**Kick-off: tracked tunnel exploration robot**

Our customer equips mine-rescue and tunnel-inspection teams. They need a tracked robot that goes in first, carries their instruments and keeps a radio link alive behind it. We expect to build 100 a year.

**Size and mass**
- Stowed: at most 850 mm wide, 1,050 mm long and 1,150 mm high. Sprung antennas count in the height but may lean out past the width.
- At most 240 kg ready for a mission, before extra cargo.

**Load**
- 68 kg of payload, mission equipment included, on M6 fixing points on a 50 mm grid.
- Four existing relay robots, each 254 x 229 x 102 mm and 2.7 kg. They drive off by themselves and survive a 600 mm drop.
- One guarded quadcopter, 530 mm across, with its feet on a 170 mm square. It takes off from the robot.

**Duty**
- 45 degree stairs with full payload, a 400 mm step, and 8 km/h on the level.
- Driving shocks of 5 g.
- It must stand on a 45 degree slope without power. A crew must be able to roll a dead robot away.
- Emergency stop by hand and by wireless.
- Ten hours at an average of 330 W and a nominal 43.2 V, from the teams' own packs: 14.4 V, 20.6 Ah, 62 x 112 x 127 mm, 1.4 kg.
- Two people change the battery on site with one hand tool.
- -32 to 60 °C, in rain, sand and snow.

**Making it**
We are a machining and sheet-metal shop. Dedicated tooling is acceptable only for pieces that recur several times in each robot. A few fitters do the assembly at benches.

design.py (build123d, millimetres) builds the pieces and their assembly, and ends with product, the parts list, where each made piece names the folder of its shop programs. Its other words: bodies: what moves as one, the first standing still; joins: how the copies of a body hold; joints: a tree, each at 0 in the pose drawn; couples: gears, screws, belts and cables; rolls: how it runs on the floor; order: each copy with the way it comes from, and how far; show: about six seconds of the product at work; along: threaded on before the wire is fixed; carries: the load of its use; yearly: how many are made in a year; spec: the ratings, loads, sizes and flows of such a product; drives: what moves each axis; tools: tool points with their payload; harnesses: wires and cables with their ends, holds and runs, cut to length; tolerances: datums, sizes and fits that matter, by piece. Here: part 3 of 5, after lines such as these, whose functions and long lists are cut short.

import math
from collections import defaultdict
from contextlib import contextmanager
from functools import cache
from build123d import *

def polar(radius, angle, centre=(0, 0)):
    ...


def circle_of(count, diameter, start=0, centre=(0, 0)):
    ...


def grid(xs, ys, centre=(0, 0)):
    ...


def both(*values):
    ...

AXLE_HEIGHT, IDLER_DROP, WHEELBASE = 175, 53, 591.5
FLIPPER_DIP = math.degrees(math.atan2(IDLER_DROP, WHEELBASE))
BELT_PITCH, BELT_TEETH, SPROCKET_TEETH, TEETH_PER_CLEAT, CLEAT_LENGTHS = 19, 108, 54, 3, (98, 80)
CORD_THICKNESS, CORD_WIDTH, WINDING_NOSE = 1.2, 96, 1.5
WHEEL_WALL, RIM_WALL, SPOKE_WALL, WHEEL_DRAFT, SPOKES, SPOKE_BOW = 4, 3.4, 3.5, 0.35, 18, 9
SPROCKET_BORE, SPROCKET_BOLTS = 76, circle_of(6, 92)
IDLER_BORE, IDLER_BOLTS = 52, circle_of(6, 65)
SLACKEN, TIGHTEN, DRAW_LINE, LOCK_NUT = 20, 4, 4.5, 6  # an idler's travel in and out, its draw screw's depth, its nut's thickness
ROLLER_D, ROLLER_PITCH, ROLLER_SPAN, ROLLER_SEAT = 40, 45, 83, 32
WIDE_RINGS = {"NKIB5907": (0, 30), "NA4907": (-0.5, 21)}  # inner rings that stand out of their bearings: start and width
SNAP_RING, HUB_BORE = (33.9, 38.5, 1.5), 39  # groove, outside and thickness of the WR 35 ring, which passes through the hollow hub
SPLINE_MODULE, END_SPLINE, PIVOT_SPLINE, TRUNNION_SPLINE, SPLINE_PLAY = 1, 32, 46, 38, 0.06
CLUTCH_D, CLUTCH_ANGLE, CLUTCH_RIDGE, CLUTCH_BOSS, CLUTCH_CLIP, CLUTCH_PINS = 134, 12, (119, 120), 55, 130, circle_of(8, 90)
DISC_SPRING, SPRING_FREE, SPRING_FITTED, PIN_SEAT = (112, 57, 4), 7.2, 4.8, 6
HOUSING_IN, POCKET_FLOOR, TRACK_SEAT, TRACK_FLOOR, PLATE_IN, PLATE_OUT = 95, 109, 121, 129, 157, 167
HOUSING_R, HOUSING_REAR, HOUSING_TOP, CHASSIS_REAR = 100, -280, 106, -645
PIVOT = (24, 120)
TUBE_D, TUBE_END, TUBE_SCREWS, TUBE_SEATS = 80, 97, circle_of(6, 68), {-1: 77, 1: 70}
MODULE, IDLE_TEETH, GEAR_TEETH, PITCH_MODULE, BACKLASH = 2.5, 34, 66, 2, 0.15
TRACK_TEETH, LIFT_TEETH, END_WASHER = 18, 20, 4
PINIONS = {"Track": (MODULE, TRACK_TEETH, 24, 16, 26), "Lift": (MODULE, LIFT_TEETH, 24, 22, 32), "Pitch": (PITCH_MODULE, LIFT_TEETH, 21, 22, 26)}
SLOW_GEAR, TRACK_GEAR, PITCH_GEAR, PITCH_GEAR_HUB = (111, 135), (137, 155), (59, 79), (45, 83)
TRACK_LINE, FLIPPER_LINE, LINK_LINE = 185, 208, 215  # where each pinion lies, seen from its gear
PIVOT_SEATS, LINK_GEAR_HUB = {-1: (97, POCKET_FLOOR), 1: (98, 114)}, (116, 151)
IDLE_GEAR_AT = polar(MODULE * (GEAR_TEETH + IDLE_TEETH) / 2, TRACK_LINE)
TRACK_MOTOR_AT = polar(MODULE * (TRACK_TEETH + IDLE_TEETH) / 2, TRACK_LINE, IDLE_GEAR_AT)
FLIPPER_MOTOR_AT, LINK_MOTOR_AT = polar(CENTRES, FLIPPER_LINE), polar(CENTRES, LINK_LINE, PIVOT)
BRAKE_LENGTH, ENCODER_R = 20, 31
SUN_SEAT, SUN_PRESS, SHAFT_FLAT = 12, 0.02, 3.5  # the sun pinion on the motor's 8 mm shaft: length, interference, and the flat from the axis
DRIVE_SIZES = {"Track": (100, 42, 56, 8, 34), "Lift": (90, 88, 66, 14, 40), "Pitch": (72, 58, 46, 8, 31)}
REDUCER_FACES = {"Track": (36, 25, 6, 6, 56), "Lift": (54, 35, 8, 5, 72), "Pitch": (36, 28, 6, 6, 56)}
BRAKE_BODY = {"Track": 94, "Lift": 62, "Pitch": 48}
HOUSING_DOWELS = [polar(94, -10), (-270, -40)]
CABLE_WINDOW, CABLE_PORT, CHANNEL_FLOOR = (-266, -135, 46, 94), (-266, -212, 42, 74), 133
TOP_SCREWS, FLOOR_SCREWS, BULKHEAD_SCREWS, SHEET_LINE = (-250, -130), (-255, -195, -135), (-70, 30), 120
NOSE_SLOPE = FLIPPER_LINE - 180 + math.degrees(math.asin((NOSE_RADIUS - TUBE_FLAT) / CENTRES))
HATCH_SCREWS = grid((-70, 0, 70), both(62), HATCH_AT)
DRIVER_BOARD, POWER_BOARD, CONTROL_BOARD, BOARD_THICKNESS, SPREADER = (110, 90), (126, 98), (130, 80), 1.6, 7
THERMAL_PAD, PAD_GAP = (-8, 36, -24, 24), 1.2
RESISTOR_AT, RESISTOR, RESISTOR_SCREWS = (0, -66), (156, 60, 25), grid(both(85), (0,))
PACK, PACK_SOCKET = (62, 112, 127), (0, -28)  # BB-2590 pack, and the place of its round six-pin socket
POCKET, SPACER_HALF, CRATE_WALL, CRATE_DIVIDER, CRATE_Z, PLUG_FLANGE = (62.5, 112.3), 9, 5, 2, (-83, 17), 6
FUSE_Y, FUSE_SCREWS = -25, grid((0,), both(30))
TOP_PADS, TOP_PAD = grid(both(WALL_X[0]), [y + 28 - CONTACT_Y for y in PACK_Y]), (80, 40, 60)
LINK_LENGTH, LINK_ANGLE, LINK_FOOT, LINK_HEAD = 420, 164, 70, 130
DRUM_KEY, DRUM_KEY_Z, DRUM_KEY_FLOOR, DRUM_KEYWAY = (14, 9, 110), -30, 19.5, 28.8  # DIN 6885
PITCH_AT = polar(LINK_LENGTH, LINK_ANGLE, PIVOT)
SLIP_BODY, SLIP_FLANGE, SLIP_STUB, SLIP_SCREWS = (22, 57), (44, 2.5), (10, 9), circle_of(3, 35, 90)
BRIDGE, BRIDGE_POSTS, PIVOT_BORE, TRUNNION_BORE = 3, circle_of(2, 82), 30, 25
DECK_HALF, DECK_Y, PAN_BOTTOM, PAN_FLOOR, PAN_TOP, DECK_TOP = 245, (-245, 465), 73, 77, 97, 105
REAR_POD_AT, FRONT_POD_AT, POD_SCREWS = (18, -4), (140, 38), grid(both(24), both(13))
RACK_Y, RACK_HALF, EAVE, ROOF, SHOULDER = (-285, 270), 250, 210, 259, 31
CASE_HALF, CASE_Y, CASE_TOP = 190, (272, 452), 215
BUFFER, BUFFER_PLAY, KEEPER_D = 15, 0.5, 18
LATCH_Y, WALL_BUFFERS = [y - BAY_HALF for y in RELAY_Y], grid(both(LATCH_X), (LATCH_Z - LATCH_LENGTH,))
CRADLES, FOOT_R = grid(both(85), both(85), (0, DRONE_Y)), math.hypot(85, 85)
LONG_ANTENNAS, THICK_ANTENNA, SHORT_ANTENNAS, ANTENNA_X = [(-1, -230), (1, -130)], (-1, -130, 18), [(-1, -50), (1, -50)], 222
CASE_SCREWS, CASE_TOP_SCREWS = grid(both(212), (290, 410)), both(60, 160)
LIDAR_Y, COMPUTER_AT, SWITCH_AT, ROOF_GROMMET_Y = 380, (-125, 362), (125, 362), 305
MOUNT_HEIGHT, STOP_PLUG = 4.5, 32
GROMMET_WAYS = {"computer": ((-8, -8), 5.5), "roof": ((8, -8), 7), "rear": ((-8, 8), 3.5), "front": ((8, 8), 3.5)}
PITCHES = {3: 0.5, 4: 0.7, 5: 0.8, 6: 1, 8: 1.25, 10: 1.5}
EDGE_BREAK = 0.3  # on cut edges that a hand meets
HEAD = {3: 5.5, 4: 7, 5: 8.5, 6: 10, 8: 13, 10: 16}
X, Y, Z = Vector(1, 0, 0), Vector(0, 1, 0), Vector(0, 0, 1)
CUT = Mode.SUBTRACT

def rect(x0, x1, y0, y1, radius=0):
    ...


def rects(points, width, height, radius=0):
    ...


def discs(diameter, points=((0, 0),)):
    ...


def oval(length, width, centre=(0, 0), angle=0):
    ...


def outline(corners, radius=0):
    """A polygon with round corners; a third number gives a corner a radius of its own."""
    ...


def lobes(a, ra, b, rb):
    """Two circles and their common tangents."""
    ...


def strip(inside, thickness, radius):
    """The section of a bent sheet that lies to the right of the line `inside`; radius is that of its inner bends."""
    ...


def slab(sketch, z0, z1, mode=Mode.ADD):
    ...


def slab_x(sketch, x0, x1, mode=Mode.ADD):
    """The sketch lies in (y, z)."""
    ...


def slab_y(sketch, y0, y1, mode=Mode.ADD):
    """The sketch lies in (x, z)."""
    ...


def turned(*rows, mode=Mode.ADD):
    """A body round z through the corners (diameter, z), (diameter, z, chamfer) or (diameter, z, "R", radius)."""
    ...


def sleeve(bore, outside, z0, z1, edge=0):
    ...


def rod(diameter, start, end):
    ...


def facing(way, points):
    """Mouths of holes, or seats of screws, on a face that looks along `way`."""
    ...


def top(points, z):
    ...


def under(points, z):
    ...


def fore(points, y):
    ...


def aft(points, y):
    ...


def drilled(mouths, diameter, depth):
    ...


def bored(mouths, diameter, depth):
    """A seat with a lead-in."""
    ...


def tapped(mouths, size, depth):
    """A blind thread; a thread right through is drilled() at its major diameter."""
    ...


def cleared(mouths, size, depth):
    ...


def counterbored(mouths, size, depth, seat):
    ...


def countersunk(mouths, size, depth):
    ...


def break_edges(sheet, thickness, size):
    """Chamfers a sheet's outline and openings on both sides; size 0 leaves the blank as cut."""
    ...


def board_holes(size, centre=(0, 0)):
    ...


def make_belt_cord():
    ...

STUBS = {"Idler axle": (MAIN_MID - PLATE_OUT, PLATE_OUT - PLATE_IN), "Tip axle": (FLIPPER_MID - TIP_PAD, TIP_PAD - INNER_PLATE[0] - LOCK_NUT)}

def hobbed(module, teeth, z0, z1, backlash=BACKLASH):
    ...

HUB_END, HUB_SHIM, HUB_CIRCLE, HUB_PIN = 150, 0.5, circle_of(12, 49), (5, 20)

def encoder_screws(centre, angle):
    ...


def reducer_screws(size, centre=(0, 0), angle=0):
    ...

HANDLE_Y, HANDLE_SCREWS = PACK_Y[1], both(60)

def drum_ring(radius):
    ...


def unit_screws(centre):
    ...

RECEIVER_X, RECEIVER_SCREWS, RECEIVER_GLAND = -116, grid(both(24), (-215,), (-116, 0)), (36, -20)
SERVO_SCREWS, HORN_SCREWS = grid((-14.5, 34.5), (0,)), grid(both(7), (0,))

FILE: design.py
def make_drone_lock():
    r = FOOT_R
    arm = outline([(0, -13), (r - 30, -9, 20), (r - 14, -20, 6), (r + 14, -20, 8), (r + 14, 12, 2), (r + 8, 12, 1), (r + 4.5, 6, 3), (r + 4.5, -5, 4), (r - 4.5, -5, 4),
                   (r - 4.5, 6, 3), (r - 9, 12, 1), (r - 16, 12, 4), (r - 30, 9, 20), (0, 13)])
    with BuildPart() as p:  # its four forks close over the drone's feet; the servo turns them clear for the launch
        with BuildSketch(Plane.XY.offset(-3)):
            Circle(24)
            with PolarLocations(0, 4, 45):
                add(arm)
        extrude(amount=3)
        cleared(top(HORN_SCREWS, 0), 3, 3)
    return p.part


CASE_ENDS = (CASE_Y[0] + 4, CASE_Y[1] - 4)
LIDAR_SCREWS = circle_of(4, 80, 45, (0, LIDAR_Y))
DEPTH_CAMERA_Z, HEAD_LAMPS = 175, grid(both(130), (175,))


def make_computer_cover(edge=EDGE_BREAK):
    half = [(CASE_HALF + 34, DECK_TOP), (CASE_HALF, DECK_TOP), (CASE_HALF, CASE_TOP)]
    with BuildPart() as p:
        slab_y(strip(half + [(-x, z) for x, z in half[::-1]], 2, 2), *CASE_Y)
        break_edges(p, 2, edge)
        cleared(under(CASE_SCREWS, DECK_TOP), 6, 2)
        cleared(under(grid(CASE_TOP_SCREWS, CASE_ENDS) + LIDAR_SCREWS, CASE_TOP), 4, 2)
        drilled(under([(0, LIDAR_Y), (0, ROOF_GROMMET_Y)], CASE_TOP), 24, 2)
    return p.part


def case_end(y):
    slab_y(outline([(-CASE_HALF, DECK_TOP), (CASE_HALF, DECK_TOP), (CASE_HALF, CASE_TOP, 4), (-CASE_HALF, CASE_TOP, 4)]), y - 4, y + 4)
    tapped(top(grid(CASE_TOP_SCREWS, (y,)), CASE_TOP), 4, 8)


def make_computer_front():
    with BuildPart() as p:
        case_end(CASE_ENDS[1])
        drilled(fore(HEAD_LAMPS + [(0, DEPTH_CAMERA_Z)], CASE_Y[1]), 22.3, 8)
        cleared(fore(grid(both(32), (DEPTH_CAMERA_Z,)), CASE_Y[1]), 4, 8)
    return p.part


def make_computer_back():
    with BuildPart() as p:
        case_end(CASE_ENDS[0])
        drilled(aft(WALL_BUFFERS, CASE_Y[0]), 4, 8)
    return p.part


# ---------------------------------------------------------------- bought parts
def make_screw(standard, d, length):
    tip = [(d, -length, 0.1 * d), (0, -length)]
    with BuildPart() as p:
        if standard == "ISO4762":
            crown, key = d, 0.8 * d
            turned((0, d), (HEAD[d], d, 0.1 * d), (HEAD[d], 0), (d, 0), *tip)
        elif standard == "ISO10642":
            crown, key = 0, 0.63 * d
            turned((0, 0), (2.24 * d, 0), (d, -0.62 * d), *tip)
        else:
            crown, key, rim = 0.55 * d, 0.63 * d, (1.9 if d < 6 else 1.75) * d
            turned((0, crown), (0.8 * d, crown), (0.8 * rim, 0.38 * d), (rim, 0.1 * d), (rim, 0), (d, 0), *tip)
        slab(outline(circle_of(6, key / math.cos(math.pi / 6))), crown - 0.35 * d, crown, CUT)
    return p.part


def make_ring(bore, outside, width):
    with BuildPart() as p:
        sleeve(bore, outside, 0, width)
    return p.part


def make_circlip(groove, outside, thickness):
    with BuildPart() as p:
        sleeve(groove, outside, 0, thickness)
        slab(rect(0, outside, -1.5, 1.5), 0, thickness, CUT)
    return p.part


def make_nut(thread, across, thickness):
    with BuildPart() as p:
        slab(outline(circle_of(6, across / math.cos(math.pi / 6))), 0, thickness)
        drilled(top([(0, 0)], thickness), thread, thickness)
    return p.part


def make_lock_nut():
    with BuildPart() as p:
        turned((20, 0), (32, 0), (32, LOCK_NUT, 1.5), (20, LOCK_NUT))
        with BuildSketch():
            with PolarLocations(16, 4):
                Rectangle(4, 4)
        extrude(amount=LOCK_NUT, mode=CUT)
    return p.part


def make_round(*rows):
    with BuildPart() as p:
        turned(*rows)
    return p.part


def make_key(width, height, length):
    with BuildPart() as p:
        slab_x(oval(length, width, angle=90), 0, height)
    return p.part


def make_block(width, depth, height):
    with BuildPart() as p:
        slab(rects([(0, 0)], width, depth), 0, height)
    return p.part


def tie_screws(size):
    return circle_of(4, DRIVE_SIZES[size][0] - 11, 45)


def make_reducer_housing(size):
    (d, length, _, nose, _), (pilot, shaft, screw, _, _) = DRIVE_SIZES[size], REDUCER_FACES[size]
    with BuildPart() as p:
        turned((shaft + 0.1, nose), (pilot - 0.04, nose, 0.5), (pilot - 0.04, 0), (d, 0, 1), (d, -length, 1), (12.1, -length), (12.1, 6 - length),
               (d - 22, 6 - length), (d - 22, -17), (shaft + 0.1, -17))
        drilled(top(reducer_screws(size), 0), screw, 14)
        drilled(under(tie_screws(size), -length), 5, 13)
    return p.part


def make_reducer_carrier(size):
    (d, length, _, _, end), (module, _, width, spline, _), shaft = DRIVE_SIZES[size], PINIONS[size], REDUCER_FACES[size][1]
    tip, face = module / 2 * (spline + 2), end - END_WASHER - 0.3
    with BuildPart() as p:
        turned((0, face), (tip, face), (tip, end - width), (shaft, end - width), (shaft, -17.1), (d - 22.4, -17.1), (d - 22.4, 6.1 - length), (12.4, 6.1 - length),
               (12.4, -22), (0, -22))
        hobbed(module / 2, spline, end - width, face, SPLINE_PLAY)
        drilled(top([(0, 0)], face), 6, 18)
    return p.part


def make_reducer_sun(size):
    length, bore = DRIVE_SIZES[size][1], 8 - SUN_PRESS
    with BuildPart() as p:
        turned((0, -22.5), (12, -22.5, 0.5), (12, 0.2 - length), (bore, 0.2 - length, 0.5), (bore, SUN_SEAT - length), (0, SUN_SEAT - length))
        slab(rect(SHAFT_FLAT, 5, -3, 3), 2 - length, SUN_SEAT - length)
    return p.part


def make_motor_stator(size):
    d, front, length, _, _ = DRIVE_SIZES[size]
    back = front + length
    with BuildPart() as p:
        turned((8.1, -front), (d, -front, 1), (d, -back, 1), (8.1, -back), (8.1, 6 - back), (0.62 * d, 6 - back), (0.62 * d, -front - 6), (8.1, -front - 6))
        cleared(top(tie_screws(size), -front), 5, length)
    return p.part


def make_motor_rotor(size):
    d, front, length, _, _ = DRIVE_SIZES[size]
    back, magnets = front + length, 0.62 * d - 1
    with BuildPart() as p:
        turned((0, SUN_SEAT - front), (8, SUN_SEAT - front, 0.5), (8, -front - 6.2), (magnets, -front - 6.2), (magnets, 6.2 - back), (8, 6.2 - back), (8, -back - 16), (0, -back - 16))
        slab(rect(SHAFT_FLAT, 5, -3, 3), 1 - front, SUN_SEAT - front, CUT)
    return p.part


def make_brake(size):
    d, front, length, _, _ = DRIVE_SIZES[size]
    z, body = -front - length, BRAKE_BODY[size]
    with BuildPart() as p:
        turned((8.1, z), (d, z), (d, z - 4), (body, z - 4), (body, z - BRAKE_LENGTH, 2), (0, z - BRAKE_LENGTH), (0, z - 17), (8.1, z - 17))
        counterbored(under(tie_screws(size), z - BRAKE_LENGTH), 5, BRAKE_LENGTH, BRAKE_LENGTH - 4)
        if size == "Track":  # hand release lever
            rod(6, (0, body / 2 - 2, z - 9), (0, body / 2 + 40, z - 9))
            rod(13, (0, body / 2 + 40, z - 9), (0, body / 2 + 56, z - 9))
    return p.part


def make_disc_spring():
    outside, bore, thickness = DISC_SPRING
    return make_round((outside, 0), (outside, thickness), (bore + 4, SPRING_FITTED), (bore, SPRING_FITTED), (bore, SPRING_FITTED - thickness), (outside - 4, 0))


def make_slip_ring_stator():
    (d, length), (flange, thickness) = SLIP_BODY, SLIP_FLANGE
    with BuildPart() as p:
        turned((0, thickness), (flange, thickness), (flange, 0), (d, 0), (d, -length, 0.5), (SLIP_STUB[0] + 0.1, -length), (SLIP_STUB[0] + 0.1, -4), (0, -4))
        cleared(under(SLIP_SCREWS, 0), 3, thickness)
    return p.part


def make_post(height):
    with BuildPart() as p:
        slab(outline(circle_of(6, 7 / math.cos(math.pi / 6), 30)), 0, height)
        slab(discs(4), -6, 0)
        drilled(top([(0, 0)], height), 4, 7)
    return p.part


def make_encoder_head():
    with BuildPart() as p:
        slab(rect(ENCODER_R + 0.8, ENCODER_R + 11, -13, 13, 2), 0, 8)
        cleared(top(encoder_screws((0, 0), 0), 8), 3, 8)
    return p.part


def make_pack():
    with BuildPart() as p:
        slab(rects([(0, 0)], *PACK[:2], 4), 0, PACK[2])
        bored(top([PACK_SOCKET], PACK[2]), 18, 9)
    return p.part


def make_battery_plug():
    with BuildPart() as p:
        slab_y(rects([(0, 0)], 72, 22, 7), 0, 3)
        slab_y(rects([(0, 0)], 30, 14, 3), 3, 12.5)
        countersunk(fore(grid(both(29), (0,)), 3), 3, 3)
    return p.part


def make_battery_socket():
    with BuildPart() as p:
        slab_y(rects([(0, 0)], 70, 28, 4), 0, 3)
        slab_y(rects([(0, 0)], 40, 20, 4), -5, 22)
        slab_y(rects([(0, 0)], 31, 15, 3), -5, 4, CUT)
        cleared(fore(grid(both(29), (0,)), 3), 4, 3)
    return p.part


def make_contactor():
    with BuildPart() as p:
        slab_y(oval(64, 16, angle=90), 0, 3)
        slab_y(discs(42), 0, 48)
        cleared(fore(grid((0,), both(27)), 3), 4, 3)
    return p.part


def make_braking_resistor():
    with BuildPart() as p:
        slab_y(rects([(0, 0)], RESISTOR[0] + 26, RESISTOR[1], 3), 0, 3)
        slab_y(rects([(0, 0)], *RESISTOR[:2]), 3, RESISTOR[2])
        cleared(fore(RESISTOR_SCREWS, 3), 4, 3)
    return p.part


def make_fuse_holder():
    with BuildPart() as p:
        slab(rects([(0, 0)], 16, 72, 3), 0, 3)
        slab(rects([(0, 0)], 16, 46, 2), 3, 17)
        cleared(top(FUSE_SCREWS, 3), 4, 3)
    return p.part


def make_hub_shim():
    with BuildPart() as p:
        sleeve(HUB_BORE, 59, 0, HUB_SHIM)
        cleared(top(HUB_CIRCLE, HUB_SHIM), 6, HUB_SHIM)
    return p.part


def make_set_screw():
    with BuildPart() as p:
        turned((0, 0), (6, 0), (6, -6, 0.6), (0, -6))
        slab(outline(circle_of(6, 3 / math.cos(math.pi / 6))), -2.3, 0, CUT)
    return p.part


def make_tie_mount():
    with BuildPart() as p:
        slab(rects([(0, 0)], 16, 16, 2), 0, 1.5)
        slab(rects([(0, 0)], 9, 6), 1.5, MOUNT_HEIGHT)
        slab(rects([(0, 0)], 5, 6), 1.5, 3.2, CUT)
    return p.part


def make_deck_grommet():
    with BuildPart() as p:
        turned((0, -5), (46, -5, 1), (46, -3), (40, -3), (40, 0), (46, 0), (46, 4, 1), (0, 4))
        for at, bore in GROMMET_WAYS.values():
            drilled(top([at], 4), bore, 9)
    return p.part


def make_handle():
    inner, outer = HANDLE_SCREWS[1] - 6, HANDLE_SCREWS[1] + 6
    with BuildPart() as p:
        slab_y(outline([(-outer, 0), (-inner, 0), (-inner, 30, 6), (inner, 30, 6), (inner, 0), (outer, 0), (outer, 39, 14), (-outer, 39, 14)]), -10, 10)
        drilled(under(grid(HANDLE_SCREWS, (0,)), 0), 6, 12)
    return p.part


def make_camera():
    with BuildPart() as p:
        slab(rects([(0, 0)], 56, 34, 3), -18, 0)
        slab(discs(20), 0, 1.8)
        drilled(top(POD_SCREWS, 0), 3, 9)
    return p.part


def make_display():
    with BuildPart() as p:
        slab_y(rects([(0, 0)], 56, 24, 2), 0, 9)
        slab_y(rects([(0, 0)], 36, 14, 1), -2.5, 0)
        drilled(aft(grid(both(24), (0,)), 0), 3, 7)
    return p.part


def make_panel_fitting(thread, behind, *head):
    """A switch, lamp or socket for a round panel hole; z = 0 is the panel's face."""
    return make_round(*head, (thread, 0), (thread, -14), (thread - 3, -14), (thread - 3, -behind), (0, -behind))


def make_stop_receiver():
    with BuildPart() as p:
        slab(rects([(0, 0)], 106, 48, 6), -42, 0)
        slab(rects([(0, 0)], 112, 54, 8), -66, -42)
        chamfer(p.edges().group_by(Axis.Z)[0], 5)
        slab_y(discs(20, [RECEIVER_GLAND]), -30, -24)
        slab_y(discs(14, [RECEIVER_GLAND]), -38, -30)
        drilled(top(grid(both(24), (0,)), 0), 5, 12)
    return p.part


def make_finned_unit(width, depth, height, screws):
    """Computer, network switch or radio: a finned case on a flange."""
    with BuildPart() as p:
        slab(rects([(0, 0)], width, 2 * screws[1][1] + 12, 4), 0, 3)
        slab(rects([(0, 0)], width, depth, 4), 3, height)
        slab(rects(grid(range(-40, 41, 10), (0,)), 5, depth), height - 5, height, CUT)
        cleared(top(screws, 3), 4, 3)
    return p.part


def make_lidar():
    with BuildPart() as p:
        turned((0, 0), (103, 0, 1), (103, 20), (99, 20), (99, 56), (103, 56), (103, 72, 5), (0, 72))
        drilled(under(circle_of(4, 80, 45), 0), 4, 9)
    return p.part


def make_depth_camera():
    with BuildPart() as p:
        slab_y(oval(124, 30), 0, 22)
        drilled(fore(grid((-47, -14, 14, 47), (0,)), 22), 13, 2)
        drilled(aft(grid(both(32), (0,)), 0), 4, 10)
    return p.part


def make_antenna(diameter, length, bend):
    """A sleeved whip on an M16 base, whose knuckle is set at `bend`."""
    way = Vector(math.sin(math.radians(bend)), 0, math.cos(math.radians(bend)))
    knuckle = Vector(0, 0, 22)
    with BuildPart() as p:
        turned((0, -9), (16, -9), (16, 0), (28, 0), (28, 14, 3), (0, 14))
        with Locations(knuckle):
            Sphere(11)
        rod(0.65 * diameter, knuckle, knuckle + way * 0.45 * length)
        rod(diameter, knuckle + way * 0.45 * length, knuckle + way * length)
        rod(diameter + 3, knuckle + way * (0.45 * length - 8), knuckle + way * (0.45 * length + 12))
        rod(0.65 * diameter + 5, knuckle, knuckle + way * 0.16 * length)
    return p.part


RELAY_WHEELS, RELAY_R = grid(both(76), (51,)), 47


def make_relay_body():
    with BuildPart() as p:
        slab_x(outline([(-114, 36, 8), (-92, 20, 8), (92, 20, 8), (114, 40, 8), (114, 86, 6), (-72, 86, 25), (-114, 66, 10)]), -56, 56)
        slab_y(discs(150, [(0, -32)]), -120, -84, CUT)
        slab_x(rect(-24, 24, 24, 78, 4), -106, 106)
        slab(rect(-46, 46, -52, 56, 5), 86, 91)
        slab(discs(7, grid(both(39), (-45, 49))), 91, 95)
        slab_x(discs(16, RELAY_WHEELS), -114.5, 114.5)
        for s in (-1, 1):
            slab_x(lobes(RELAY_WHEELS[0], 25, RELAY_WHEELS[1], 9), *sorted((s * 110.5, s * 113.5)))
            drilled(facing(s * X, [(s * 106, 0, 62)]), 16, 3)
        drilled(fore([(0, 68)], 114), 18, 3)
        drilled(fore(grid(both(20), (68,)), 114), 7, 3)
        slab(discs(20, [(36, -70)]), 80, 110)  # mast, folded forward
        rod(14, (36, -70, 102), (36, 30, 102))
        rod(7, (36, 30, 102), (36, 122, 102))
    return p.part

def make_relay_track():
    ends = [Location(polar(RELAY_R, a + 90 * (s < 0) * 2, c), a) for s, c in zip((-1, 1), RELAY_WHEELS) for a in range(-60, 61, 30)]
    with BuildPart() as p:
        with BuildSketch(Plane.YZ):
            add(lobes(RELAY_WHEELS[0], RELAY_R, RELAY_WHEELS[1], RELAY_R))
            add(lobes(RELAY_WHEELS[0], RELAY_R - 4, RELAY_WHEELS[1], RELAY_R - 4), mode=CUT)
            add(discs(2 * RELAY_R - 4, RELAY_WHEELS))
            add(discs(16, RELAY_WHEELS), mode=CUT)
            with Locations(ends + [Location(q, 90) for q in grid(range(-75, 76, 25), both(RELAY_R), (0, 51))]):
                Rectangle(8, 3)
        extrude(amount=22, both=True)
        for s in (-1, 1):
            drilled(facing(s * X, [(s * 22, *q) for c in RELAY_WHEELS for q in circle_of(10, 58, 0, c)]), 14, 10)
    return p.part


ROTORS = grid(both(128), both(128))


def make_drone_frame():
    with BuildPart() as arm:  # along +x: boom, motor, leg and guard
        hub = (math.hypot(*ROTORS[0]), 0)
        slab(lobes((0, 0), 16, hub, 19), 78, 90)
        slab(discs(30, [hub]), 90, 114)
        slab(discs(5, [hub]), 114, 124)
        slab(discs(18, [(FOOT_R, 0)]), 0, 7.5)
        slab(discs(7, [(FOOT_R, 0)]), 7.5, 22)
        slab_y(outline([(FOOT_R - 5, 15), (FOOT_R + 5, 19), (78, 80), (58, 80)]), -4, 4)
        with BuildSketch(Plane.XY.offset(116)):
            add(discs(274, [hub]))
            add(discs(262, [hub]), mode=CUT)
            add(rect(0, hub[0] - 30, -150, 150), mode=CUT)
        extrude(amount=12)
        for angle in (-92, -46, 0, 46, 92):
            rod(7, (*polar(8, angle, hub), 84), (*polar(134, angle, hub), 121))
    with BuildPart() as p:
        slab(rects([(0, 0)], 104, 170, 28), 62, 108)
        fillet(p.edges().group_by(Axis.Z)[-1], 10)
        with PolarLocations(0, 4, 45):
            add(arm.part)
    return p.part


def make_drone_propeller(hand):
    with BuildPart() as p:
        sleeve(5, 18, 0, 8)
        with BuildSketch(Plane((0, 0, 3.3), x_dir=X, z_dir=(0, -0.25 * hand, 1))):
            add(outline([(5, -4), (40, -12, 30), (114, -4, 3), (114, 4, 3), (40, 12, 30), (5, 4)]))
        blade = extrude(amount=1.5)
        add(blade.rotate(Axis.Z, 180))
    return p.part


# ---------------------------------------------------------------- parts list
TAN, BLACK, DARK, WHITE, STEEL = "#b9a67e paint", "#1d1f22 paint", "#4a4c50 paint", "#e6e9ee paint", "blackened steel"
PLATE, SHEET, SHAFT, GEAR = "aluminium 6061-T6", "aluminium 5052-H32", "alloy steel 42CrMo4", "case-hardening steel 16MnCr5"
MADE = {
    ("rubber EPDM", "#d6c49a rubber"): ["Belt"],
    ("PA6-GF30", "#cdbd98 plastic"): ["Sprocket", "Idler wheel"],
    ("acetal (POM)", "black plastic"): ["Bogie wheel", "Battery slide", "Bay runner", "Right link rest", "Left link rest"],
    (PLATE, TAN): ["Right bogie rail", "Left bogie rail", "Flipper plate", "Flipper arm", "Flipper core", "Right housing", "Left housing", "Right side plate", "Left side plate",
                   "Cross tube", "Box flange", "Battery back", "Battery front", "Pivot drum", "Link", "Link eye", "Link cap", "Deck pan", "Deck plate", "Module side", "Rear module"],
    (PLATE, BLACK): ["Gear cheek", "Tub cheek", "Computer front", "Computer back"],
    (PLATE, "#26272a aluminium"): ["Sprocket ring", "Idler hub", "Idler cap", "Flipper hub", "Hub carrier", "Latch keeper", "Bogie axle"],
    (PLATE, DARK): ["Gate", "Crossbar", "Camera pod", "Platform post"],
    (PLATE, WHITE): ["Console", "Rack divider"],
    (PLATE, "aluminium"): ["Heat spreader", "Motor plate", "Shaft spacer", "Gear collar"],
    (SHEET, TAN): ["Box wall", "Box lid", "Battery tray", "Battery lid", "Pad cover", "Ported pad cover", "Module shell", "Rear module plate"],
    (SHEET, BLACK): ["Floor panel", "Motor cover", "Service hatch", "Bulkhead", "Tub shell", "Socket plate", "Switch plate", "Rack hood", "Rack spacer", "Drone platform",
                     "Computer cover"],
    (SHEET, "aluminium"): ["Slip ring bridge"],
    ("rubber EPDM", "black rubber"): ["Hatch gasket"],
    (SHEET, DARK): ["Flipper star"],
    (SHEET, WHITE): ["Control panel", "Drone lock"],
    (SHAFT, STEEL): ["Flipper axle", "Flipper shaft", "Gear pin", "Drive hub", "Pivot shaft", "Clutch hub", "Clutch cone"],
    (SHAFT, TAN): ["Deck trunnion"],
    ("stainless steel 303", "stainless steel"): ["Idler axle", "Tip axle"],
    ("stainless steel 304", BLACK): ["Latch"],
    ("ABS", "black plastic"): ["Pack spacer", "Crate wall", "Crate divider"],
    (GEAR, STEEL): ["Pinion", "Lift pinion", "Pitch pinion", "Intermediate gear", "Track gear", "Flipper gear", "Linkage gear", "Pitch gear"],
    ("FR4", "green"): ["Driver board", "Power board", "Controller board", "Contact board"],
    ("acrylic", "clear"): ["Pod window"],
    ("ASA", "black plastic"): ["Right servo bracket", "Left servo bracket", "Drone cradle"],
}
PIECES, MAKERS = {}, {}
for (material, finish), names in MADE.items():
    for name in names:
        folder = name.lower().replace(" ", "_")
        PIECES[name] = {"folder": folder, "material": material, "finish": finish}
        MAKERS[name] = (globals()["make_" + folder],)


def buy(name, sold_as, maker, finish=None, grams=None, material=None, **more):
    given = {"finish": finish, "grams": grams, "material": material}
    PIECES[name] = {"bought": sold_as, **{k: v for k, v in given.items() if v}, **more}
    MAKERS[name] = maker
    return name


@cache
def piece(name):
    maker, *sizes = MAKERS[name]
    return maker(*sizes)


def threads(mouths, d, depth, male=False, pitch=None):
    return [{"male": male, "d": d, "pitch": pitch or PITCHES[d], "from": m.position, "to": (m * Pos(Z=-depth)).position} for m in mouths]


def centre_thread(d, pitch, z0, z1, male):
    return threads(top([(0, 0)], z1), d, z1 - z0, male, pitch)


# Kind, bore, outside, width and grams. Those that are pressed on both rings in aluminium have C3 clearance, for the cold
BALL, NEEDLE = "sealed ball bearing {}-2RS C3", "needle roller bearing {} C3"
BEARINGS = {"6001": (BALL, 12, 28, 8, 22), "6002": (None, 15, 32, 9, 30), "6004": (None, 20, 42, 12, 69), "61809": (BALL, 45, 58, 7, 40), "61908": (BALL, 40, 62, 12, 120),
            "61910": (BALL, 50, 72, 12, 140), "71912": ("angular contact ball bearing {}", 60, 85, 13, 190), "NJ1010": ("cylindrical roller bearing {} C3", 50, 80, 16, 270),
            "NA4907": ("sealed needle roller bearing {}", 35, 55, 20, 175), "NKI40": (NEEDLE, 40, 55, 20, 140),
            "NKIB5907": (NEEDLE + " with a locating ball row", 35, 55, 27, 210)}
for number, (kind, bore, outside, width, grams) in BEARINGS.items():
    race = bore + 0.32 * (outside - bore)
    inner_width = WIDE_RINGS.get(number, (0, width))[1]
    for ring, sizes, share in (("inner", (bore, race, inner_width), 0.35), ("outer", (race + 0.1, outside, width), 0.65)):
        if kind:
            sold_as = f"{kind.format(number)}, {bore}x{outside}x{width}" + f", inner ring {inner_width} wide" * (number in WIDE_RINGS)
            buy(f"Bearing {number} {ring} ring", sold_as, (make_ring, *sizes), "steel", grams * share, "steel")
        else:
            buy(f"Bearing {number} {ring} ring", f"BEARING {number}", (make_ring, *sizes))

# Watts, rated N m, rpm, reducer ratio, brake N m, and grams of reducer, motor and brake
DRIVE_DATA = {"Track": (1200, 2.2, 5400, 10, 5, 1500, 1900, 800), "Flipper": (500, 1.35, 3500, 160, 2.5, 3200, 1600, 400),
              "Linkage": (500, 1.35, 3500, 200, 2.5, 3200, 1600, 400), "Pitch": (300, 0.6, 4800, 160, 1.2, 1300, 800, 250)}
SIZE_OF = {"Track": "Track", "Flipper": "Lift", "Linkage": "Lift", "Pitch": "Pitch"}
OUTPUT_PEAKS = {"Track": (130, 6), "Lift": (500, 20), "Pitch": (190, 9)}  # N m, and kN across the middle of the pinion
for drive, (watts, torque, rpm, ratio, hold, reducer_g, motor_g, brake_g) in DRIVE_DATA.items():
    size = SIZE_OF[drive]
    d, length = DRIVE_SIZES[size][:2]
    reducer = f"planetary reducer {d} mm, ratio {ratio}:1, {REDUCER_FACES[size][1]} mm splined shaft in roller bearings, " + "peak {} N m and {} kN across it".format(*OUTPUT_PEAKS[size])
    motor = f"brushless motor 42 V {watts} W, {torque} N m at {rpm} rpm, with Hall sensors, encoder and thermistor"
    buy(f"{drive} reducer housing", reducer, (make_reducer_housing, size), "blackened steel", 0.6 * reducer_g, "steel",
        threads=threads(top(reducer_screws(size), 0), REDUCER_FACES[size][2], 14) + threads(under(tie_screws(size), -length), 5, 13))
    buy(f"{drive} reducer carrier", reducer, (make_reducer_carrier, size), "steel", 0.39 * reducer_g, "steel",
        threads=threads(top([(0, 0)], DRIVE_SIZES[size][4] - END_WASHER - 0.3), 6, 18))
    buy(f"{drive} reducer sun", reducer, (make_reducer_sun, size), "steel", 0.01 * reducer_g, "steel")
    buy(f"{size} motor stator", motor, (make_motor_stator, size), "black paint", 0.7 * motor_g, "steel")
    buy(f"{size} motor rotor", motor, (make_motor_rotor, size), "steel", 0.3 * motor_g, "steel")
    buy(f"{size} brake", f"spring-applied brake {hold} N m, 42 V " + ("19 W, with latching hand release" if size == "Track" else "12 W"), (make_brake, size), "zinc steel", brake_g, "steel")

for d, (groove, outside, thickness) in {20: (19, 31, 1.2), 35: (33, 44, 1.5), 40: (37.5, 49, 1.75), 45: (42.5, 52, 1.75), 48: (45.5, 58, 1.75), 50: (47, 57, 2), 55: (52, 64, 2)}.items():
    buy(f"Circlip {d}", f"circlip DIN 471 {d}x{thickness}", (make_circlip, groove, outside, thickness), STEEL, material="spring steel", flexible=True)
buy("Snap ring 35", "snap ring WR 35 for needle bearings, 2.3x1.5", (make_circlip, *SNAP_RING), STEEL, material="spring steel", flexible=True)
for d in (26, 32):
    buy(f"End washer {d}", f"countersunk shaft end washer {d}x4 for M6", (make_round, (6.6, 0), (d, 0), (d, END_WASHER), (13.44, END_WASHER), (6.6, 0.58)), STEEL, material="steel")
buy("Key 14", "parallel key DIN 6885 A {}x{}x{}".format(*DRUM_KEY), (make_key, *DRUM_KEY), "steel", material="steel C45")
for bore in (35, 40, 50):
    buy(f"Encoder ring {bore}", f"magnetic ring for an absolute encoder, to be bonded on a {bore} shaft", (make_ring, bore + 0.1, 2 * ENCODER_R, 6), "steel", 45, "steel")
for d, across in ((16, 19), (22, 25)):
    buy(f"Panel nut M{d}", f"panel nut M{d}x1", (make_nut, d, across, 4), "stainless steel", material="stainless steel 304", threads=centre_thread(d, 1, 0, 4, False))
buy("Belt cord", f"endless wound aramid cord ply, dipped and skimmed with rubber, {CORD_THICKNESS}x{CORD_WIDTH}, {BELT_PITCH * BELT_TEETH} round", (make_belt_cord,), "#d6c49a rubber", 290, "fabric")
buy("Encoder head", "absolute encoder read head, 17 bit, serial, 5 V", (make_encoder_head,), "black plastic", 8)
buy("Hub seal", "double-lip shaft seal 65x85x7", (make_ring, 65, 85, 7), "black rubber", 25, "rubber NBR")
buy("Trunnion seal", "lip shaft seal 48x62x7", (make_ring, 48, 62, 7), "black rubber", 12, "rubber NBR")
buy("Drum seal", "axial face seal for a 62 shaft, 80x2.4", (make_ring, 60.5, TUBE_D, 2.4), "black rubber", 7, "rubber NBR")
buy("Shim ring", "support washer DIN 988 15x21x2", (make_ring, 15.1, 20.2, 1.9), "steel", material="steel")
buy("Shaft end washer", "shaft end washer 11x35x4", (make_ring, 11, 35, 4), "zinc steel", material="steel")
buy("Axle plug", "sealing plug for a 36 bore", (make_round, (0, 1), (40, 1), (40, 0), (36.8, 0), (36.8, -12, 1), (30, -12), (30, -2), (0, -2)), "black rubber", material="rubber EPDM")
buy("Lock nut KM4", "lock nut KM4 M20x1", (make_lock_nut,), STEEL, material="steel", threads=centre_thread(20, 1, 0, 6, False))
for length in (60, 70):
    buy(f"Draw screw M5x{length}, thread lock", f"fully threaded socket cap screw M5x{length}, A2-70", (make_screw, "ISO4762", 5, length), "#55565a stainless steel",
        material="stainless steel 304", threads=centre_thread(5, PITCHES[5], -length, 0, True))
buy("Dowel", "ISO2338 6x20", (make_round, (0, 0), (6, 0, 0.6), (6, 20, 0.6), (0, 20)))
buy("Dowel 10", "ISO2338 10x20", (make_round, (0, 0), (10, 0, 0.6), (10, 20, 0.6), (0, 20)))
buy("Dowel 8", "ISO2338 8x20", (make_round, (0, 0), (8, 0, 0.8), (8, 20, 0.8), (0, 20)))
buy("Clutch pin", "ISO2338 8x12", (make_round, (0, 0), (8, 0, 0.8), (8, 12, 0.8), (0, 12)))
buy("Spring pin", "heavy spring pin ISO 8752 {}x{}".format(*HUB_PIN), (make_ring, 3, *HUB_PIN), STEEL, material="spring steel")
buy("Disc spring", "disc spring DIN 2093 B {}x{}x{}, ".format(*DISC_SPRING) + f"free height {SPRING_FREE}, 17.8 kN at {SPRING_FITTED}", (make_disc_spring,), STEEL, material="spring steel")
SLIP_RING = "capsule slip ring {}x{}, 4 rings of 12 A and 6 gold rings of 2 A, 240 V".format(*SLIP_BODY)
buy("Slip ring stator", SLIP_RING, (make_slip_ring_stator,), "black plastic", 45)
buy("Slip ring rotor", SLIP_RING, (make_round, (0, -4.1), (SLIP_STUB[0], -4.1), (SLIP_STUB[0], -SLIP_BODY[1] - SLIP_STUB[1]), (0, -SLIP_BODY[1] - SLIP_STUB[1])), "black plastic", 15)
for bore in (PIVOT_BORE, TRUNNION_BORE):
    buy(f"Rotor bush {bore}", f"rubber bush {SLIP_STUB[0]}x{bore}x8", (make_ring, SLIP_STUB[0] - 0.4, bore + 0.5, 8), "black rubber", material="rubber EPDM")
for height in (12, 45):
    buy(f"Bridge post {height}", f"hexagon spacer M4x{height}, male and female", (make_post, height), "stainless steel", material="stainless steel 303",
        threads=centre_thread(4, PITCHES[4], -6, 0, True) + centre_thread(4, PITCHES[4], height - 7, height, False))
buy("Thumb screw", "knurled thumb screw DIN 464 M4x10", (make_round, (0, 9.5), (16, 9.5, 0.5), (16, 6, 0.5), (8, 6), (8, 0), (4, 0), (4, -10, 0.4), (0, -10)), "stainless steel",
    material="stainless steel 303", threads=centre_thread(4, PITCHES[4], -10, 0, True))
for name, kind, depth in (("Stud buffer", "an M4x10 stud", -10), ("Tapped buffer", "an M4 thread", 7)):
    buy(name, f"rubber buffer {BUFFER}x{BUFFER} on a steel plate with {kind}", (make_round, (0, BUFFER), (BUFFER, BUFFER, 2), (BUFFER, 0), (4, 0), (4, depth), (0, depth)),
        "black rubber", 6, threads=centre_thread(4, PITCHES[4], *sorted((0, depth)), depth < 0))
buy("Gear spacer", "support washer 50x58x2", (make_ring, 50.1, 58, 2), "steel", material="steel")
buy("Clinch nut", "CLINCH M3", (make_round, (3, -0.9), (4.2, -0.9), (4.2, 0), (6.3, 0), (6.3, 1.5), (3, 1.5)))
buy("Clinch nut M4", "CLINCH M4", (make_round, (4, -0.9), (5.4, -0.9), (5.4, 0), (7.9, 0), (7.9, 2), (4, 2)))
buy("Blanking screw, thread sealant", "ISO4026 M6x6", (make_set_screw,), "stainless steel")
buy("Hub shim", "laminated shim 39x59x0.5, peels by 0.05", (make_hub_shim,), "stainless steel", material="stainless steel 304")
buy("Main fuse", "sealed MIDI fuse holder 200 A with leads, and fuse 125 A 58 V", (make_fuse_holder,), "black plastic", 35)
buy("Standoff", "STANDOFF M3x10", (make_ring, 3, 4.2, 10))
buy("Board spacer", "nylon spacer 3.2x7x6", (make_ring, 3.2, 7, 6), "white plastic", material="PA6")
buy("Thermal pad", "thermal pad 44x48x1.5, 3 W/mK", (make_block, 44, 48, 1.5), "grey rubber", material="silicone")
buy("Battery pack", "BB-2590 lithium-ion battery pack 14.4 V 20.6 Ah, with protection and thermistor", (make_pack,), "#5d5f45 plastic", 1400)
buy("Pack plug", "six-pin board plug for BB-2590 packs, SC-C-179492, whose insert floats 0.7 each way",
    (make_round, (0, -8), (17.8, -8, 1), (17.8, 0), (26, 0), (26, PLUG_FLANGE), (0, PLUG_FLANGE)), "black plastic", 8)
buy("Battery vent", "membrane vent M16 with burst disc, 10 kPa", (make_round, (0, 7), (24, 7, 2), (24, 0), (16, 0), (16, -9), (11, -9), (11, 5), (0, 5)), "black plastic", 6,
    threads=centre_thread(16, 1, -9, 0, True))
buy("Top foam pad", "self-adhesive foam pad 80x40x60", (make_block, *TOP_PAD), "black foam", material="foam")
buy("Battery plug", "blind-mate power plug, 2 poles of 125 A and 3 signal poles", (make_battery_plug,), "black plastic", 40)
buy("Battery socket", "floating blind-mate power socket, 2 poles of 125 A and 3 signal poles", (make_battery_socket,), "black plastic", 50)
buy("Contactor", "sealed contactor 135 A, coil 42 V 2 W", (make_contactor,), "black plastic", 190)
buy("Braking resistor", "thick-film braking resistor 1.2 ohm on an aluminium base, 600 W on a heat sink, 2.5 kW for 10 s, with thermal cut-out", (make_braking_resistor,), "aluminium", 520)
buy("Tie mount", "bonded cable tie mount 16x16", (make_tie_mount,), "black plastic", material="PA6")
buy("Grommet", "slit rubber grommet for a 24 hole, bore 8", (make_round, (8, -2), (30, -2, 1), (30, 0), (24, 0), (24, 2), (30, 2), (30, 4, 1), (8, 4)), "black rubber",
    material="rubber EPDM")
buy("Deck grommet", "split sealing grommet for a 40 hole, for four cables", (make_deck_grommet,), "black rubber", material="rubber EPDM")
buy("Cable bush", "bell-mouthed rubber cable bush for a 16 hole, bore 6.5", (make_round, (6.5, 0, 2.5), (16.5, 0), (16.5, 9), (6.5, 9, 2.5)), "black rubber", material="rubber EPDM")
for name, poles in (("Stop plug", "6 poles, keyed for the stop socket"), ("Payload plug", "4 poles")):
    buy(name, f"sealed circular plug, {poles}", (make_round, (0, 4), (18, 4), (18, 14), (22, 14), (22, 24, 1), (12, 24), (8, STOP_PLUG), (0, STOP_PLUG)), "#8b9098 aluminium", 18)
buy("Battery handle", "bow handle 120 mm, M6", (make_handle,), "aluminium", material=PLATE, threads=threads(under(grid(HANDLE_SCREWS, (0,)), 0), 6, 12))
buy("Drive camera", "wide-angle USB camera module, 5 V 1 W", (make_camera,), "black plastic", 45, threads=threads(top(POD_SCREWS, 0), 3, 9))
buy("Display", "status display module 5 V, serial", (make_display,), "#33423f plastic", 15, threads=threads(aft(grid(both(24), (0,)), 0), 3, 7))
buy("Stop receiver", "wireless stop receiver, 9 to 60 V, two safety relay outputs, CAN status port", (make_stop_receiver,), "#b9b08e plastic", 300, threads=threads(top(grid(both(24), (0,)), 0), 5, 12))
SOCKET_HEAD = [(0, 4), (18, 4), (18, 14), (24, 14, 1), (24, 3), (32, 3, 1), (32, 0)]
LAMP_HEAD = [(0, 9), (22, 9, 2), (22, 5), (29, 5, 1), (29, 0)]
for name, sold_as, finish, d, behind, head in [
        ("Panel socket", "sealed circular panel socket, 4 poles", "#6b7078 aluminium", 22, 18, SOCKET_HEAD),
        ("Stop socket", "sealed circular panel socket, 6 poles, keyed unlike the payload sockets", "#6b7078 aluminium", 22, 18, SOCKET_HEAD),
        ("Charge socket", "sealed circular panel socket, 2 poles, 5 A", "#1f6f9c aluminium", 22, 18, SOCKET_HEAD),
        ("Green lamp", "LED panel lamp 22 mm, green, 12 V", "#2f7a55 plastic", 22, 18, LAMP_HEAD),
        ("Blue lamp", "LED panel lamp 22 mm, blue, 12 V", "#3d9be0 plastic", 22, 18, LAMP_HEAD),
        ("Head lamp", "LED head lamp 12 V 3 W", "#e8e8e0 plastic", 22, 18, [(0, 16), (36, 16), (36, 18), (44, 18, 1), (44, 0)]),
        ("Infrared lamp", "infrared LED lamp 16 mm, 12 V", "#2a1414 plastic", 16, 18, [(0, 4), (20, 4, 1.5), (20, 0)]),
        ("Power button", "latching push button switch 16 mm", "#d9d3d8 plastic", 16, 22, [(0, 4), (12, 4), (12, 2.5), (19, 2.5, 1), (19, 0)]),
        ("Stop button", "emergency stop button 22 mm, latching, 2 NC", "#d2323a plastic", 22, 24, [(0, 26), (30, 26, 3), (30, 16), (18, 14), (18, 5), (28, 5), (28, 0)])]:
    buy(name, sold_as, (make_panel_fitting, d, behind, *head), finish, 30, threads=centre_thread(d, 1, -14, 0, True))
for name, sizes, grams in (("Long antenna", (19, 385, 0), 220), ("Thick antenna", (23, 375, SHOULDER - THICK_ANTENNA[2]), 300), ("Short antenna", (11, 104, SHOULDER), 60)):
    buy(name, f"{name.lower()} on a sprung swivel base, 50 ohm", (make_antenna, *sizes), "#2a2b2e plastic", grams, threads=centre_thread(16, 1, -9, 0, True))
buy("Mesh radio", "mesh radio, five antenna ports, power over Ethernet, 20 W", (make_finned_unit, 132, 76, 40, grid(both(45), both(44))), "#39424a paint", 650)
buy("Computer", "fanless perception computer, 9 to 60 V 60 W, with inertial sensor", (make_finned_unit, 100, 124, 66, unit_screws((0, 0))), "aluminium", 1500)
buy("Network switch", "Ethernet switch, 9 to 60 V 5 W, with power over Ethernet", (make_finned_unit, 100, 124, 36, unit_screws((0, 0))), "aluminium", 450)
buy("Lidar", "16-line lidar, power over Ethernet, 8 W", (make_lidar,), "#2b3036 aluminium", 830, threads=threads(under(circle_of(4, 80, 45), 0), 4, 9))
buy("Depth camera", "stereo depth camera, USB", (make_depth_camera,), "#2b3036 aluminium", 120, threads=threads(aft(grid(both(32), (0,)), 0), 4, 10))


def make_servo_case():
    with BuildPart() as p:
        slab(rect(-10, 30, -10, 10, 1.5), 5, 42)
        slab(rect(-18, 38, -9, 9, 1.5), 12.5, 15)
        drilled(under(SERVO_SCREWS, 12.5), 3.2, 2.5)
        drilled(under([(0, 0)], 5), 6.1, 4)
    return p.part


def make_servo_horn():
    with BuildPart() as p:
        turned((0, 0), (20, 0), (20, 4), (6, 4), (6, 9), (0, 9))
        drilled(under(HORN_SCREWS, 0), 3, 4)
    return p.part


SERVO = "servo 12 V, 3 N m stall, with potentiometer"
buy("Latch servo case", SERVO, (make_servo_case,), "#27302b plastic", 62)
buy("Latch servo horn", SERVO, (make_servo_horn,), "aluminium", 5, threads=threads(under(HORN_SCREWS, 0), 3, 4))
RELAY, DRONE = "tracked radio relay robot, 254x229x102", "guarded quadcopter, 530 across"
buy("Relay robot body", RELAY, (make_relay_body,), "#45454d plastic", 2000, prop=True)
buy("Relay robot track", RELAY, (make_relay_track,), "#2a2e33 plastic", 330, prop=True)
buy("Drone frame", DRONE, (make_drone_frame,), "#25272a plastic", 1150, prop=True)
buy("Drone propeller right", DRONE, (make_drone_propeller, 1), "#3a3d40 plastic", 12, prop=True)
buy("Drone propeller left", DRONE, (make_drone_propeller, -1), "#3a3d40 plastic", 12, prop=True)
buy("Drone pack", DRONE, (make_block, 72, 40, 34), "#6e2a20 plastic", 400, prop=True)
buy("Drone beacon", DRONE, (make_round, (0, 0), (12, 0), (12, 6), (36, 6), (36, 20, 3), (0, 20)), "white plastic", 25, prop=True)

# ---------------------------------------------------------------- where each copy goes, in the order of assembly
PLACES, BODIES, JOINS, JOINTS, COUPLES, DRIVES = defaultdict(list), defaultdict(list, chassis=[]), [], [], [], []
BENCHES = [[]]
CHASSIS = Pos(0, 0, AXLE_HEIGHT)
DECK = CHASSIS * Pos(0, *PITCH_AT)
SIDES = {-1: "left", 1: "right"}


def flank(side, at=(0, 0), out=0, angle=0):
    """The frame of a piece that is drawn from the side, on the left (-1) or the right (1)."""
    return CHASSIS * Location(Plane((side * out, *at), x_dir=(0, *polar(1, angle)), z_dir=side * X))


def flanks(side, points, out, inward=False):
    return [flank(side, at, out) * Rot(180 * inward, 0, 0) for at in points]


def within(frame, places):
    return [frame * at for at in places]


def heading(at, way=Z):
    return (at * Pos(way)).position - at.position


def place(name, body, at):
    PLACES[name].append(at)
    BODIES[body].append(copy := f"{name}-{len(PLACES[name])}")
    return copy


def where(copy):
    name, _, number = copy.rpartition("-")
    return PLACES[name][int(number) - 1]


def step(copies, way):
    """way: the move that takes the copies out again, several such moves, or a word for what is formed in place."""
    how = {"in_place": way} if isinstance(way, str) else {"path": way} if isinstance(way, list) else {"from": way.normalized(), "travel": way.length} if way else {}
    BENCHES[-1].append({"put": copies, **how})


def put(name, body, at, way=None, **joins):
    """One copy, or one at each of a list of places. joins: press="Shaft-1"."""
    copies = [place(name, body, q) for q in (at if isinstance(at, list) else [at])]
    step(copies, way)
    JOINS.extend([copy, other, how] for copy in copies for how, other in joins.items())
    return copies if isinstance(at, list) else copies[0]


@contextmanager
def aside(name, way):
    BENCHES.append([])
    yield
    steps = BENCHES.pop()
    BENCHES[-1].append({"group": name, "steps": steps})
    step(["@" + name], way)


def screws(kind, d, length, body, seats, lock="thread lock", extra=0):
    standard = {"Cap": "ISO4762", "Button": "ISO7380", "Countersunk": "ISO10642"}[kind]
    name = buy(f"{kind} screw M{d}x{length}, {lock}", f"{standard} M{d}x{length}", (make_screw, standard, d, length), "#55565a stainless steel")
    by_way = defaultdict(list)
    for seat in seats:
        by_way[tuple(round(v, 4) for v in heading(seat))].append(seat)
    return [copy for group in by_way.values() for copy in put(name, body, group, heading(group[0]) * (length + 2 * d + extra))]


def bearing(number, at, way, outer_body, seat, inner_body):
    """Presses a bearing into its seat, and gives its inner ring."""
    outer = place(f"Bearing {number} outer ring", outer_body, at)
    inner = place(f"Bearing {number} inner ring", inner_body, at * Pos(Z=WIDE_RINGS.get(number, (0,))[0]))
    step([outer, inner], way)
    JOINS.append([outer, seat, "press"])
    return inner


def pressed(shaft, *rings):
    """A tube backs the first inner ring while the shaft goes in; a bearing that follows the shaft is pressed on both its rings at once."""
    JOINS.extend([ring, shaft, "press"] for ring in rings)


def hinge(name, on, at, moves=None, **more):
    JOINTS.append({"name": name, "type": "hinge", "on": on, "moves": moves or name, "at": at.position, "axis": X, **more})


def meshing(line, teeth, mate_angle, mate_teeth):
    """The angle of a gear that lies along `line` from its mate."""
    return line + 180 + 180 / teeth + (line - mate_angle) * mate_teeth / teeth


UNITS, SLIP_RINGS = {}, {}


def drive_unit(drive, name, body, side, at, seat, floor, angle, clocked=0):
    """Reducer, motor and brake, bolted to a wall at the angle `clocked`, with the splined pinion behind it."""
    size, out = SIZE_OF[drive], side * X
    _, reducer, motor, _, end = DRIVE_SIZES[size]
    _, _, width, _, washer = PINIONS[size]
    still, turning, slow, fast = flank(side, at, seat, clocked), flank(side, at, seat, angle), f"{name} pinion", f"{name} rotor"
    with aside(f"{name} drive", out * -80):
        case, carrier = place(f"{drive} reducer housing", body, still), place(f"{drive} reducer carrier", slow, turning)
        step([case, carrier], None)
        with aside(f"{name} motor", out * -reducer):  # the sun pinion comes loose with the reducer, and is pressed on while the shaft's tail stands on the anvil
            stator, rotor = place(f"{size} motor stator", body, still), place(f"{size} motor rotor", fast, still)
            step([stator, rotor], None)
            sun = put(f"{drive} reducer sun", fast, still, out * 30, press=rotor)
        brake = put(f"{size} brake", body, still, out * -30)
        screws("Cap", 5, motor + 14, body, within(still, under(tie_screws(size), -reducer - motor - 4)))
    if size == "Lift":
        screws("Cap", 8, 20, body, flanks(side, reducer_screws(size, at, clocked), floor - 7))
    else:
        screws("Countersunk", 6, 20, body, flanks(side, reducer_screws(size, at, clocked), floor))
    gear = put("Pinion" if size == "Track" else f"{size} pinion", slow, turning * Pos(Z=end - width), out * 60)
    put(f"End washer {washer}", slow, turning * Pos(Z=end - END_WASHER), out * 40)
    screws("Countersunk", 6, 20, slow, [turning * Pos(Z=end)])
    hinge(slow, body, still)
    hinge(fast, body, still * Pos(Z=-reducer - motor / 2))
    UNITS[name] = {"pinion": gear, "stator": stator, "rotor": rotor, "brake": brake, "size": size, "side": side, "at": at, "seat": seat,
                   "couple": {"follows": fast, "drive": slow, "ratio": DRIVE_DATA[drive][3], "between": [sun, carrier], "unit": True}}


def geared(name, gear, gear_joint, teeth, rated, peak, speed):
    unit = UNITS[name]
    COUPLES.extend([{"follows": f"{name} pinion", "drive": gear_joint, "ratio": -teeth / PINIONS[unit["size"]][1], "between": [unit["pinion"], gear]}, unit["couple"]])
    DRIVES.append({"joint": name, "by": [unit["stator"], unit["rotor"]], "rated": rated, "peak": peak, "speed": speed, "brake": True})


def encoder_head(body, at):
    head = put("Encoder head", body, at, heading(at) * 50)
    screws("Cap", 3, 12, body, within(at, top(encoder_screws((0, 0), 0), 8)))
    return head


def slip_ring(joint, body, seat, height, bore, way):
    """Its stator is screwed to a bridge on two posts; a rubber bush in the linkage's hollow axis turns its rotor."""
    out, at = heading(seat), seat * Pos(Z=height + BRIDGE)
    put(f"Bridge post {height}", body, within(seat, top(BRIDGE_POSTS, 0)), out * 20)
    with aside(f"{joint} slip ring", way):
        put("Slip ring bridge", body, seat * Pos(Z=height))
        halves = [place("Slip ring stator", body, at), place("Slip ring rotor", "linkage", at)]
        step(halves, out * 80)
        screws("Button", 3, 6, body, within(at, top(SLIP_SCREWS, SLIP_FLANGE[1])))
        bush = put(f"Rotor bush {bore}", "linkage", at * Pos(Z=-SLIP_BODY[1] - SLIP_STUB[1]), out * -20, press=halves[1])
    screws("Button", 4, 8, body, within(at, top(BRIDGE_POSTS, 0)))
    SLIP_RINGS[joint] = halves
    return bush


def driver(body, at, length):
    way = heading(at) * 40
    spreader = put("Heat spreader", body, at, way)
    put("Thermal pad", body, at * Pos(sum(THERMAL_PAD[:2]) / 2, 0, SPREADER - PAD_GAP), way, glue=spreader)
    board = put("Driver board", body, at * Pos(Z=SPREADER), way)
    screws("Cap", 3, length, body, within(at, top(board_holes(DRIVER_BOARD), SPREADER + BOARD_THICKNESS)), extra=25)
    return board


def idler(name, body, at, axle, draw, draw_length):
    """A spoked wheel on its stub axle, with lock nut and draw screw."""
    out, (reach, wall) = heading(at), STUBS[axle]
    with aside(name, out * 120):
        hub = put("Idler hub", name, at)
        first = bearing("6004", at * Pos(Z=-30), out * -30, name, hub, body)
        pressed(put(axle, body, at, out * -80), first, bearing("6004", at * Pos(Z=18), out * 30, name, hub, body))
        put("Circlip 20", body, at * Pos(Z=30.05), out * 20)
        wheel = put("Idler wheel", name, at, out * 80)
        put("Idler cap", name, at, out * 50)
        screws("Cap", 5, 30, name, within(at, top(IDLER_BOLTS, 18)))
    put("Lock nut KM4", body, at * Pos(Z=-reach - wall) * Rot(180, 0, 0), out * -20)  # set with thread locker
    seat, = within(at, facing(-X, [(-draw, 0, -reach - DRAW_LINE)]))
    put(f"Draw screw M5x{draw_length}, thread lock", body, seat, heading(seat) * (draw_length + 10))
    hinge(name, body, at)
    return wheel


def bogie(body, at, way):
    name, out = f"bogie wheel {len(PLACES['Bogie wheel']) + 1}", heading(at)
    with aside(name, way):
        wheel = put("Bogie wheel", name, at)
        first = bearing("6001", at * Pos(Z=-ROLLER_SEAT - 8), out * -20, name, wheel, body)
        pressed(put("Bogie axle", body, at, out * 100), first, bearing("6001", at * Pos(Z=ROLLER_SEAT), out * 20, name, wheel, body))
    hinge(name, body, at)


def track_belt(body, out):
    # The belt comes out of its mould with the cord in it ("poured"), and is rolled on over the slackened idler ("wound")
    with aside(f"belt {len(PLACES['Belt']) + 1}", "wound"):
        cord = put("Belt cord", body, flank(1, out=out))
        belt = put("Belt", body, flank(1, out=out), "poured", overmould=cord)
    return belt


def sprocket(side, mid, body):
    wheel = put("Sprocket", body, flank(side, out=mid), side * X * 100)
    put("Sprocket ring", body, flank(side, out=mid + WHEEL_WALL / 2), side * X * 60)
    screws("Cap", 8, 20, body, flanks(side, SPROCKET_BOLTS, mid + WHEEL_WALL / 2 + 6))
    return wheel


def fitting(name, at, thickness, d=22, body="deck"):
    copy = put(name, body, at, heading(at) * 40)
    put(f"Panel nut M{d}", body, at * Pos(Z=-thickness - 4), heading(at) * -28)
    return copy


def camera_pod(at):
    """at: on the outside of a 2 mm wall."""
    camera = put("Drive camera", "deck", at * Pos(Z=-2), heading(at) * -30)
    with aside(f"pod of {camera.lower()}", heading(at) * 30):
        pod = put("Camera pod", "deck", at)
        put("Pod window", "deck", at * Pos(Z=0.3), heading(at) * -20, glue=pod)
    screws("Cap", 3, 16, "deck", within(at, top(POD_SCREWS, 8)))
    return camera


MOUNTS = {}


def tie_mount(name, body, host, frame, at, along, normal=Z, way=30):
    seat = frame * Location(Plane(at, x_dir=along, z_dir=normal))
    MOUNTS[name] = put("Tie mount", body, seat, heading(seat) * way if isinstance(way, int) else way, glue=host)


def upright(way, x, y, z):
    return Location(Plane((x, y, z), x_dir=Z.cross(way), z_dir=way))


# The controller keeps the deck clear of chassis and floor, and lays the flippers forward before the deck passes the front axle
hinge("flippers", "chassis", flank(1))
hinge("linkage", "chassis", flank(1, PIVOT), range=[-180, 0])
hinge("deck pitch", "linkage", flank(1, PITCH_AT), "deck", range=[0, 125], after={"linkage": -90})
for s, side in SIDES.items():
    hinge(f"{side} track", "chassis", flank(s, out=PLATE_OUT))
IDLE_GEAR_ANGLE = meshing(TRACK_LINE, IDLE_TEETH, 0, GEAR_TEETH)
ENCODERS, DRIVERS = {}, {}

# Cross tube and flipper shaft
tube = put("Cross tube", "chassis", flank(1, angle=NOSE_SLOPE))
ring = bearing("NKI40", flank(-1, out=TUBE_SEATS[-1]), X * -30, "chassis", tube, "flippers")
with aside("flipper shaft", X * -450):
    flipper_shaft = put("Flipper shaft", "flippers", flank(1, angle=FLIPPER_DIP))
    put("Gear collar", "flippers", flank(-1), X * 450)
pressed(flipper_shaft, ring, bearing("NKIB5907", flank(1, out=TUBE_SEATS[1]), X * 270, "chassis", tube, "flippers"))

# Housings with their drives, closed on the cross tube and the linkage
pivot_rings = []
for s, side in SIDES.items():
    with aside(f"{side} housing", s * X * 420):
        case = put(f"{side.title()} housing", "chassis", flank(s))
        pivot_rings.append(bearing("NJ1010" if s > 0 else "61910", flank(s, PIVOT, PIVOT_SEATS[s][0]), s * X * 70, "chassis", case, "linkage"))
        UNITS[f"{side} pin"] = put("Gear pin", "chassis", flank(s, IDLE_GEAR_AT), s * X * 60, press=case)
        put("Dowel", "chassis", flanks(s, HOUSING_DOWELS, PLATE_IN - 10), s * X * 30, press=case)
        tie_mount(f"{side} window", "chassis", case, CHASSIS, (s * 118, -222, CABLE_WINDOW[2]), (s, -0.15, 0), way=s * X * 60)
        if s < 0:
            tie_mount("channel", "chassis", case, CHASSIS, (-CHANNEL_FLOOR, -118, 82), Y, -X)
            tie_mount("left encoder", "chassis", case, CHASSIS, (-CHANNEL_FLOOR, -96, 66), Y, -X)
        else:
            tie_mount("right encoder", "chassis", case, CHASSIS, (HOUSING_IN, -100, -2), (0, -1, 1), -X)
        drive_unit("Track", f"{side} track", "chassis", s, TRACK_MOTOR_AT, TRACK_SEAT, TRACK_FLOOR, meshing(TRACK_LINE, TRACK_TEETH, IDLE_GEAR_ANGLE, IDLE_TEETH), 90 - 90 * s)
        if s < 0:
            drive_unit("Flipper", "flippers", "chassis", s, FLIPPER_MOTOR_AT, HOUSING_IN, POCKET_FLOOR, meshing(FLIPPER_LINE, LIFT_TEETH, FLIPPER_DIP, GEAR_TEETH), -90 * s)
        else:
            drive_unit("Linkage", "linkage", "chassis", s, LINK_MOTOR_AT, HOUSING_IN, POCKET_FLOOR, meshing(LINK_LINE, LIFT_TEETH, LINK_ANGLE, GEAR_TEETH), -90 * s)
    screws("Cap", 6, 16, "chassis", flanks(s, TUBE_SCREWS, POCKET_FLOOR - 6))
    if s < 0:
        with aside("motor cover", Z * 200):
            cover = put("Motor cover", "chassis", CHASSIS)
            put("Clinch nut M4", "chassis", within(CHASSIS, under(HATCH_SCREWS, HOUSING_TOP)), Z * -20, press=cover)
        with aside("linkage", X * 420):
            LINKAGE = flank(1, PIVOT, angle=LINK_ANGLE)
            drum = put("Pivot drum", "linkage", LINKAGE * Rot(0, 0, 180))
            for t in SIDES:  # 6 mm TIG fillets of 4643 all round, toes dressed; the weldment is heat-treated back to T6, and then bored in line
                link = put("Link", "linkage", flank(t, PIVOT, angle=LINK_ANGLE), heading(LINKAGE, X) * 40, weld=drum)
                put("Link eye", "linkage", flank(t, PITCH_AT, angle=LINK_ANGLE), heading(LINKAGE, X) * 40, weld=link)
            with aside("pivot shaft", X * 230):
                pivot_shaft = put("Pivot shaft", "linkage", LINKAGE)
                put("Cable bush", "linkage", LINKAGE * facing(X, [(14, 0, LINK_FOOT)])[0], heading(LINKAGE, X) * 20, press=pivot_shaft)
                put("Key 14", "linkage", LINKAGE * Rot(0, 0, 180) * Pos(DRUM_KEY_FLOOR, 0, DRUM_KEY_Z), heading(LINKAGE, X) * -20)
            screws("Countersunk", 6, 20, "linkage", within(LINKAGE, drum_ring(TUBE_D / 2 - 0.6)))
            for t in SIDES:
                put("Drum seal", "linkage", flank(t, PIVOT, HOUSING_IN - 2), t * X * 60, press=drum)
pressed(pivot_shaft, *pivot_rings)
screws("Button", 4, 8, "chassis", within(CHASSIS, top(grid(both(SHEET_LINE), TOP_SCREWS), HOUSING_TOP + 2)))

# Slow gears and their encoders
with aside("flipper clutch", X * -230):  # greased, and closed in a press; it slips only under overload, so it has no joint
    at = flank(-1, angle=FLIPPER_DIP)
    hub = put("Clutch hub", "flippers", at)
    put("Clutch pin", "flippers", within(at, top(CLUTCH_PINS, CLUTCH_RIDGE[0] - PIN_SEAT)), X * -30, press=hub)
    gear = put("Flipper gear", "flippers", at, X * -40)
    put("Clutch cone", "flippers", at, X * -40)
    put("Disc spring", "flippers", at * Pos(Z=CLUTCH_CLIP - SPRING_FITTED), X * -30)
    put("Circlip 55", "flippers", at * Pos(Z=CLUTCH_CLIP), X * -20)
put("Circlip 35", "flippers", flank(-1, out=SLOW_GEAR[1] + 0.05), X * -210)
put("Shaft spacer", "flippers", flank(1), X * 240)
put("Encoder ring 35", "flippers", flank(1, out=SLOW_GEAR[0]), X * 230, glue=flipper_shaft)
put("Circlip 35", "flippers", flank(1, out=117.05), X * 230)
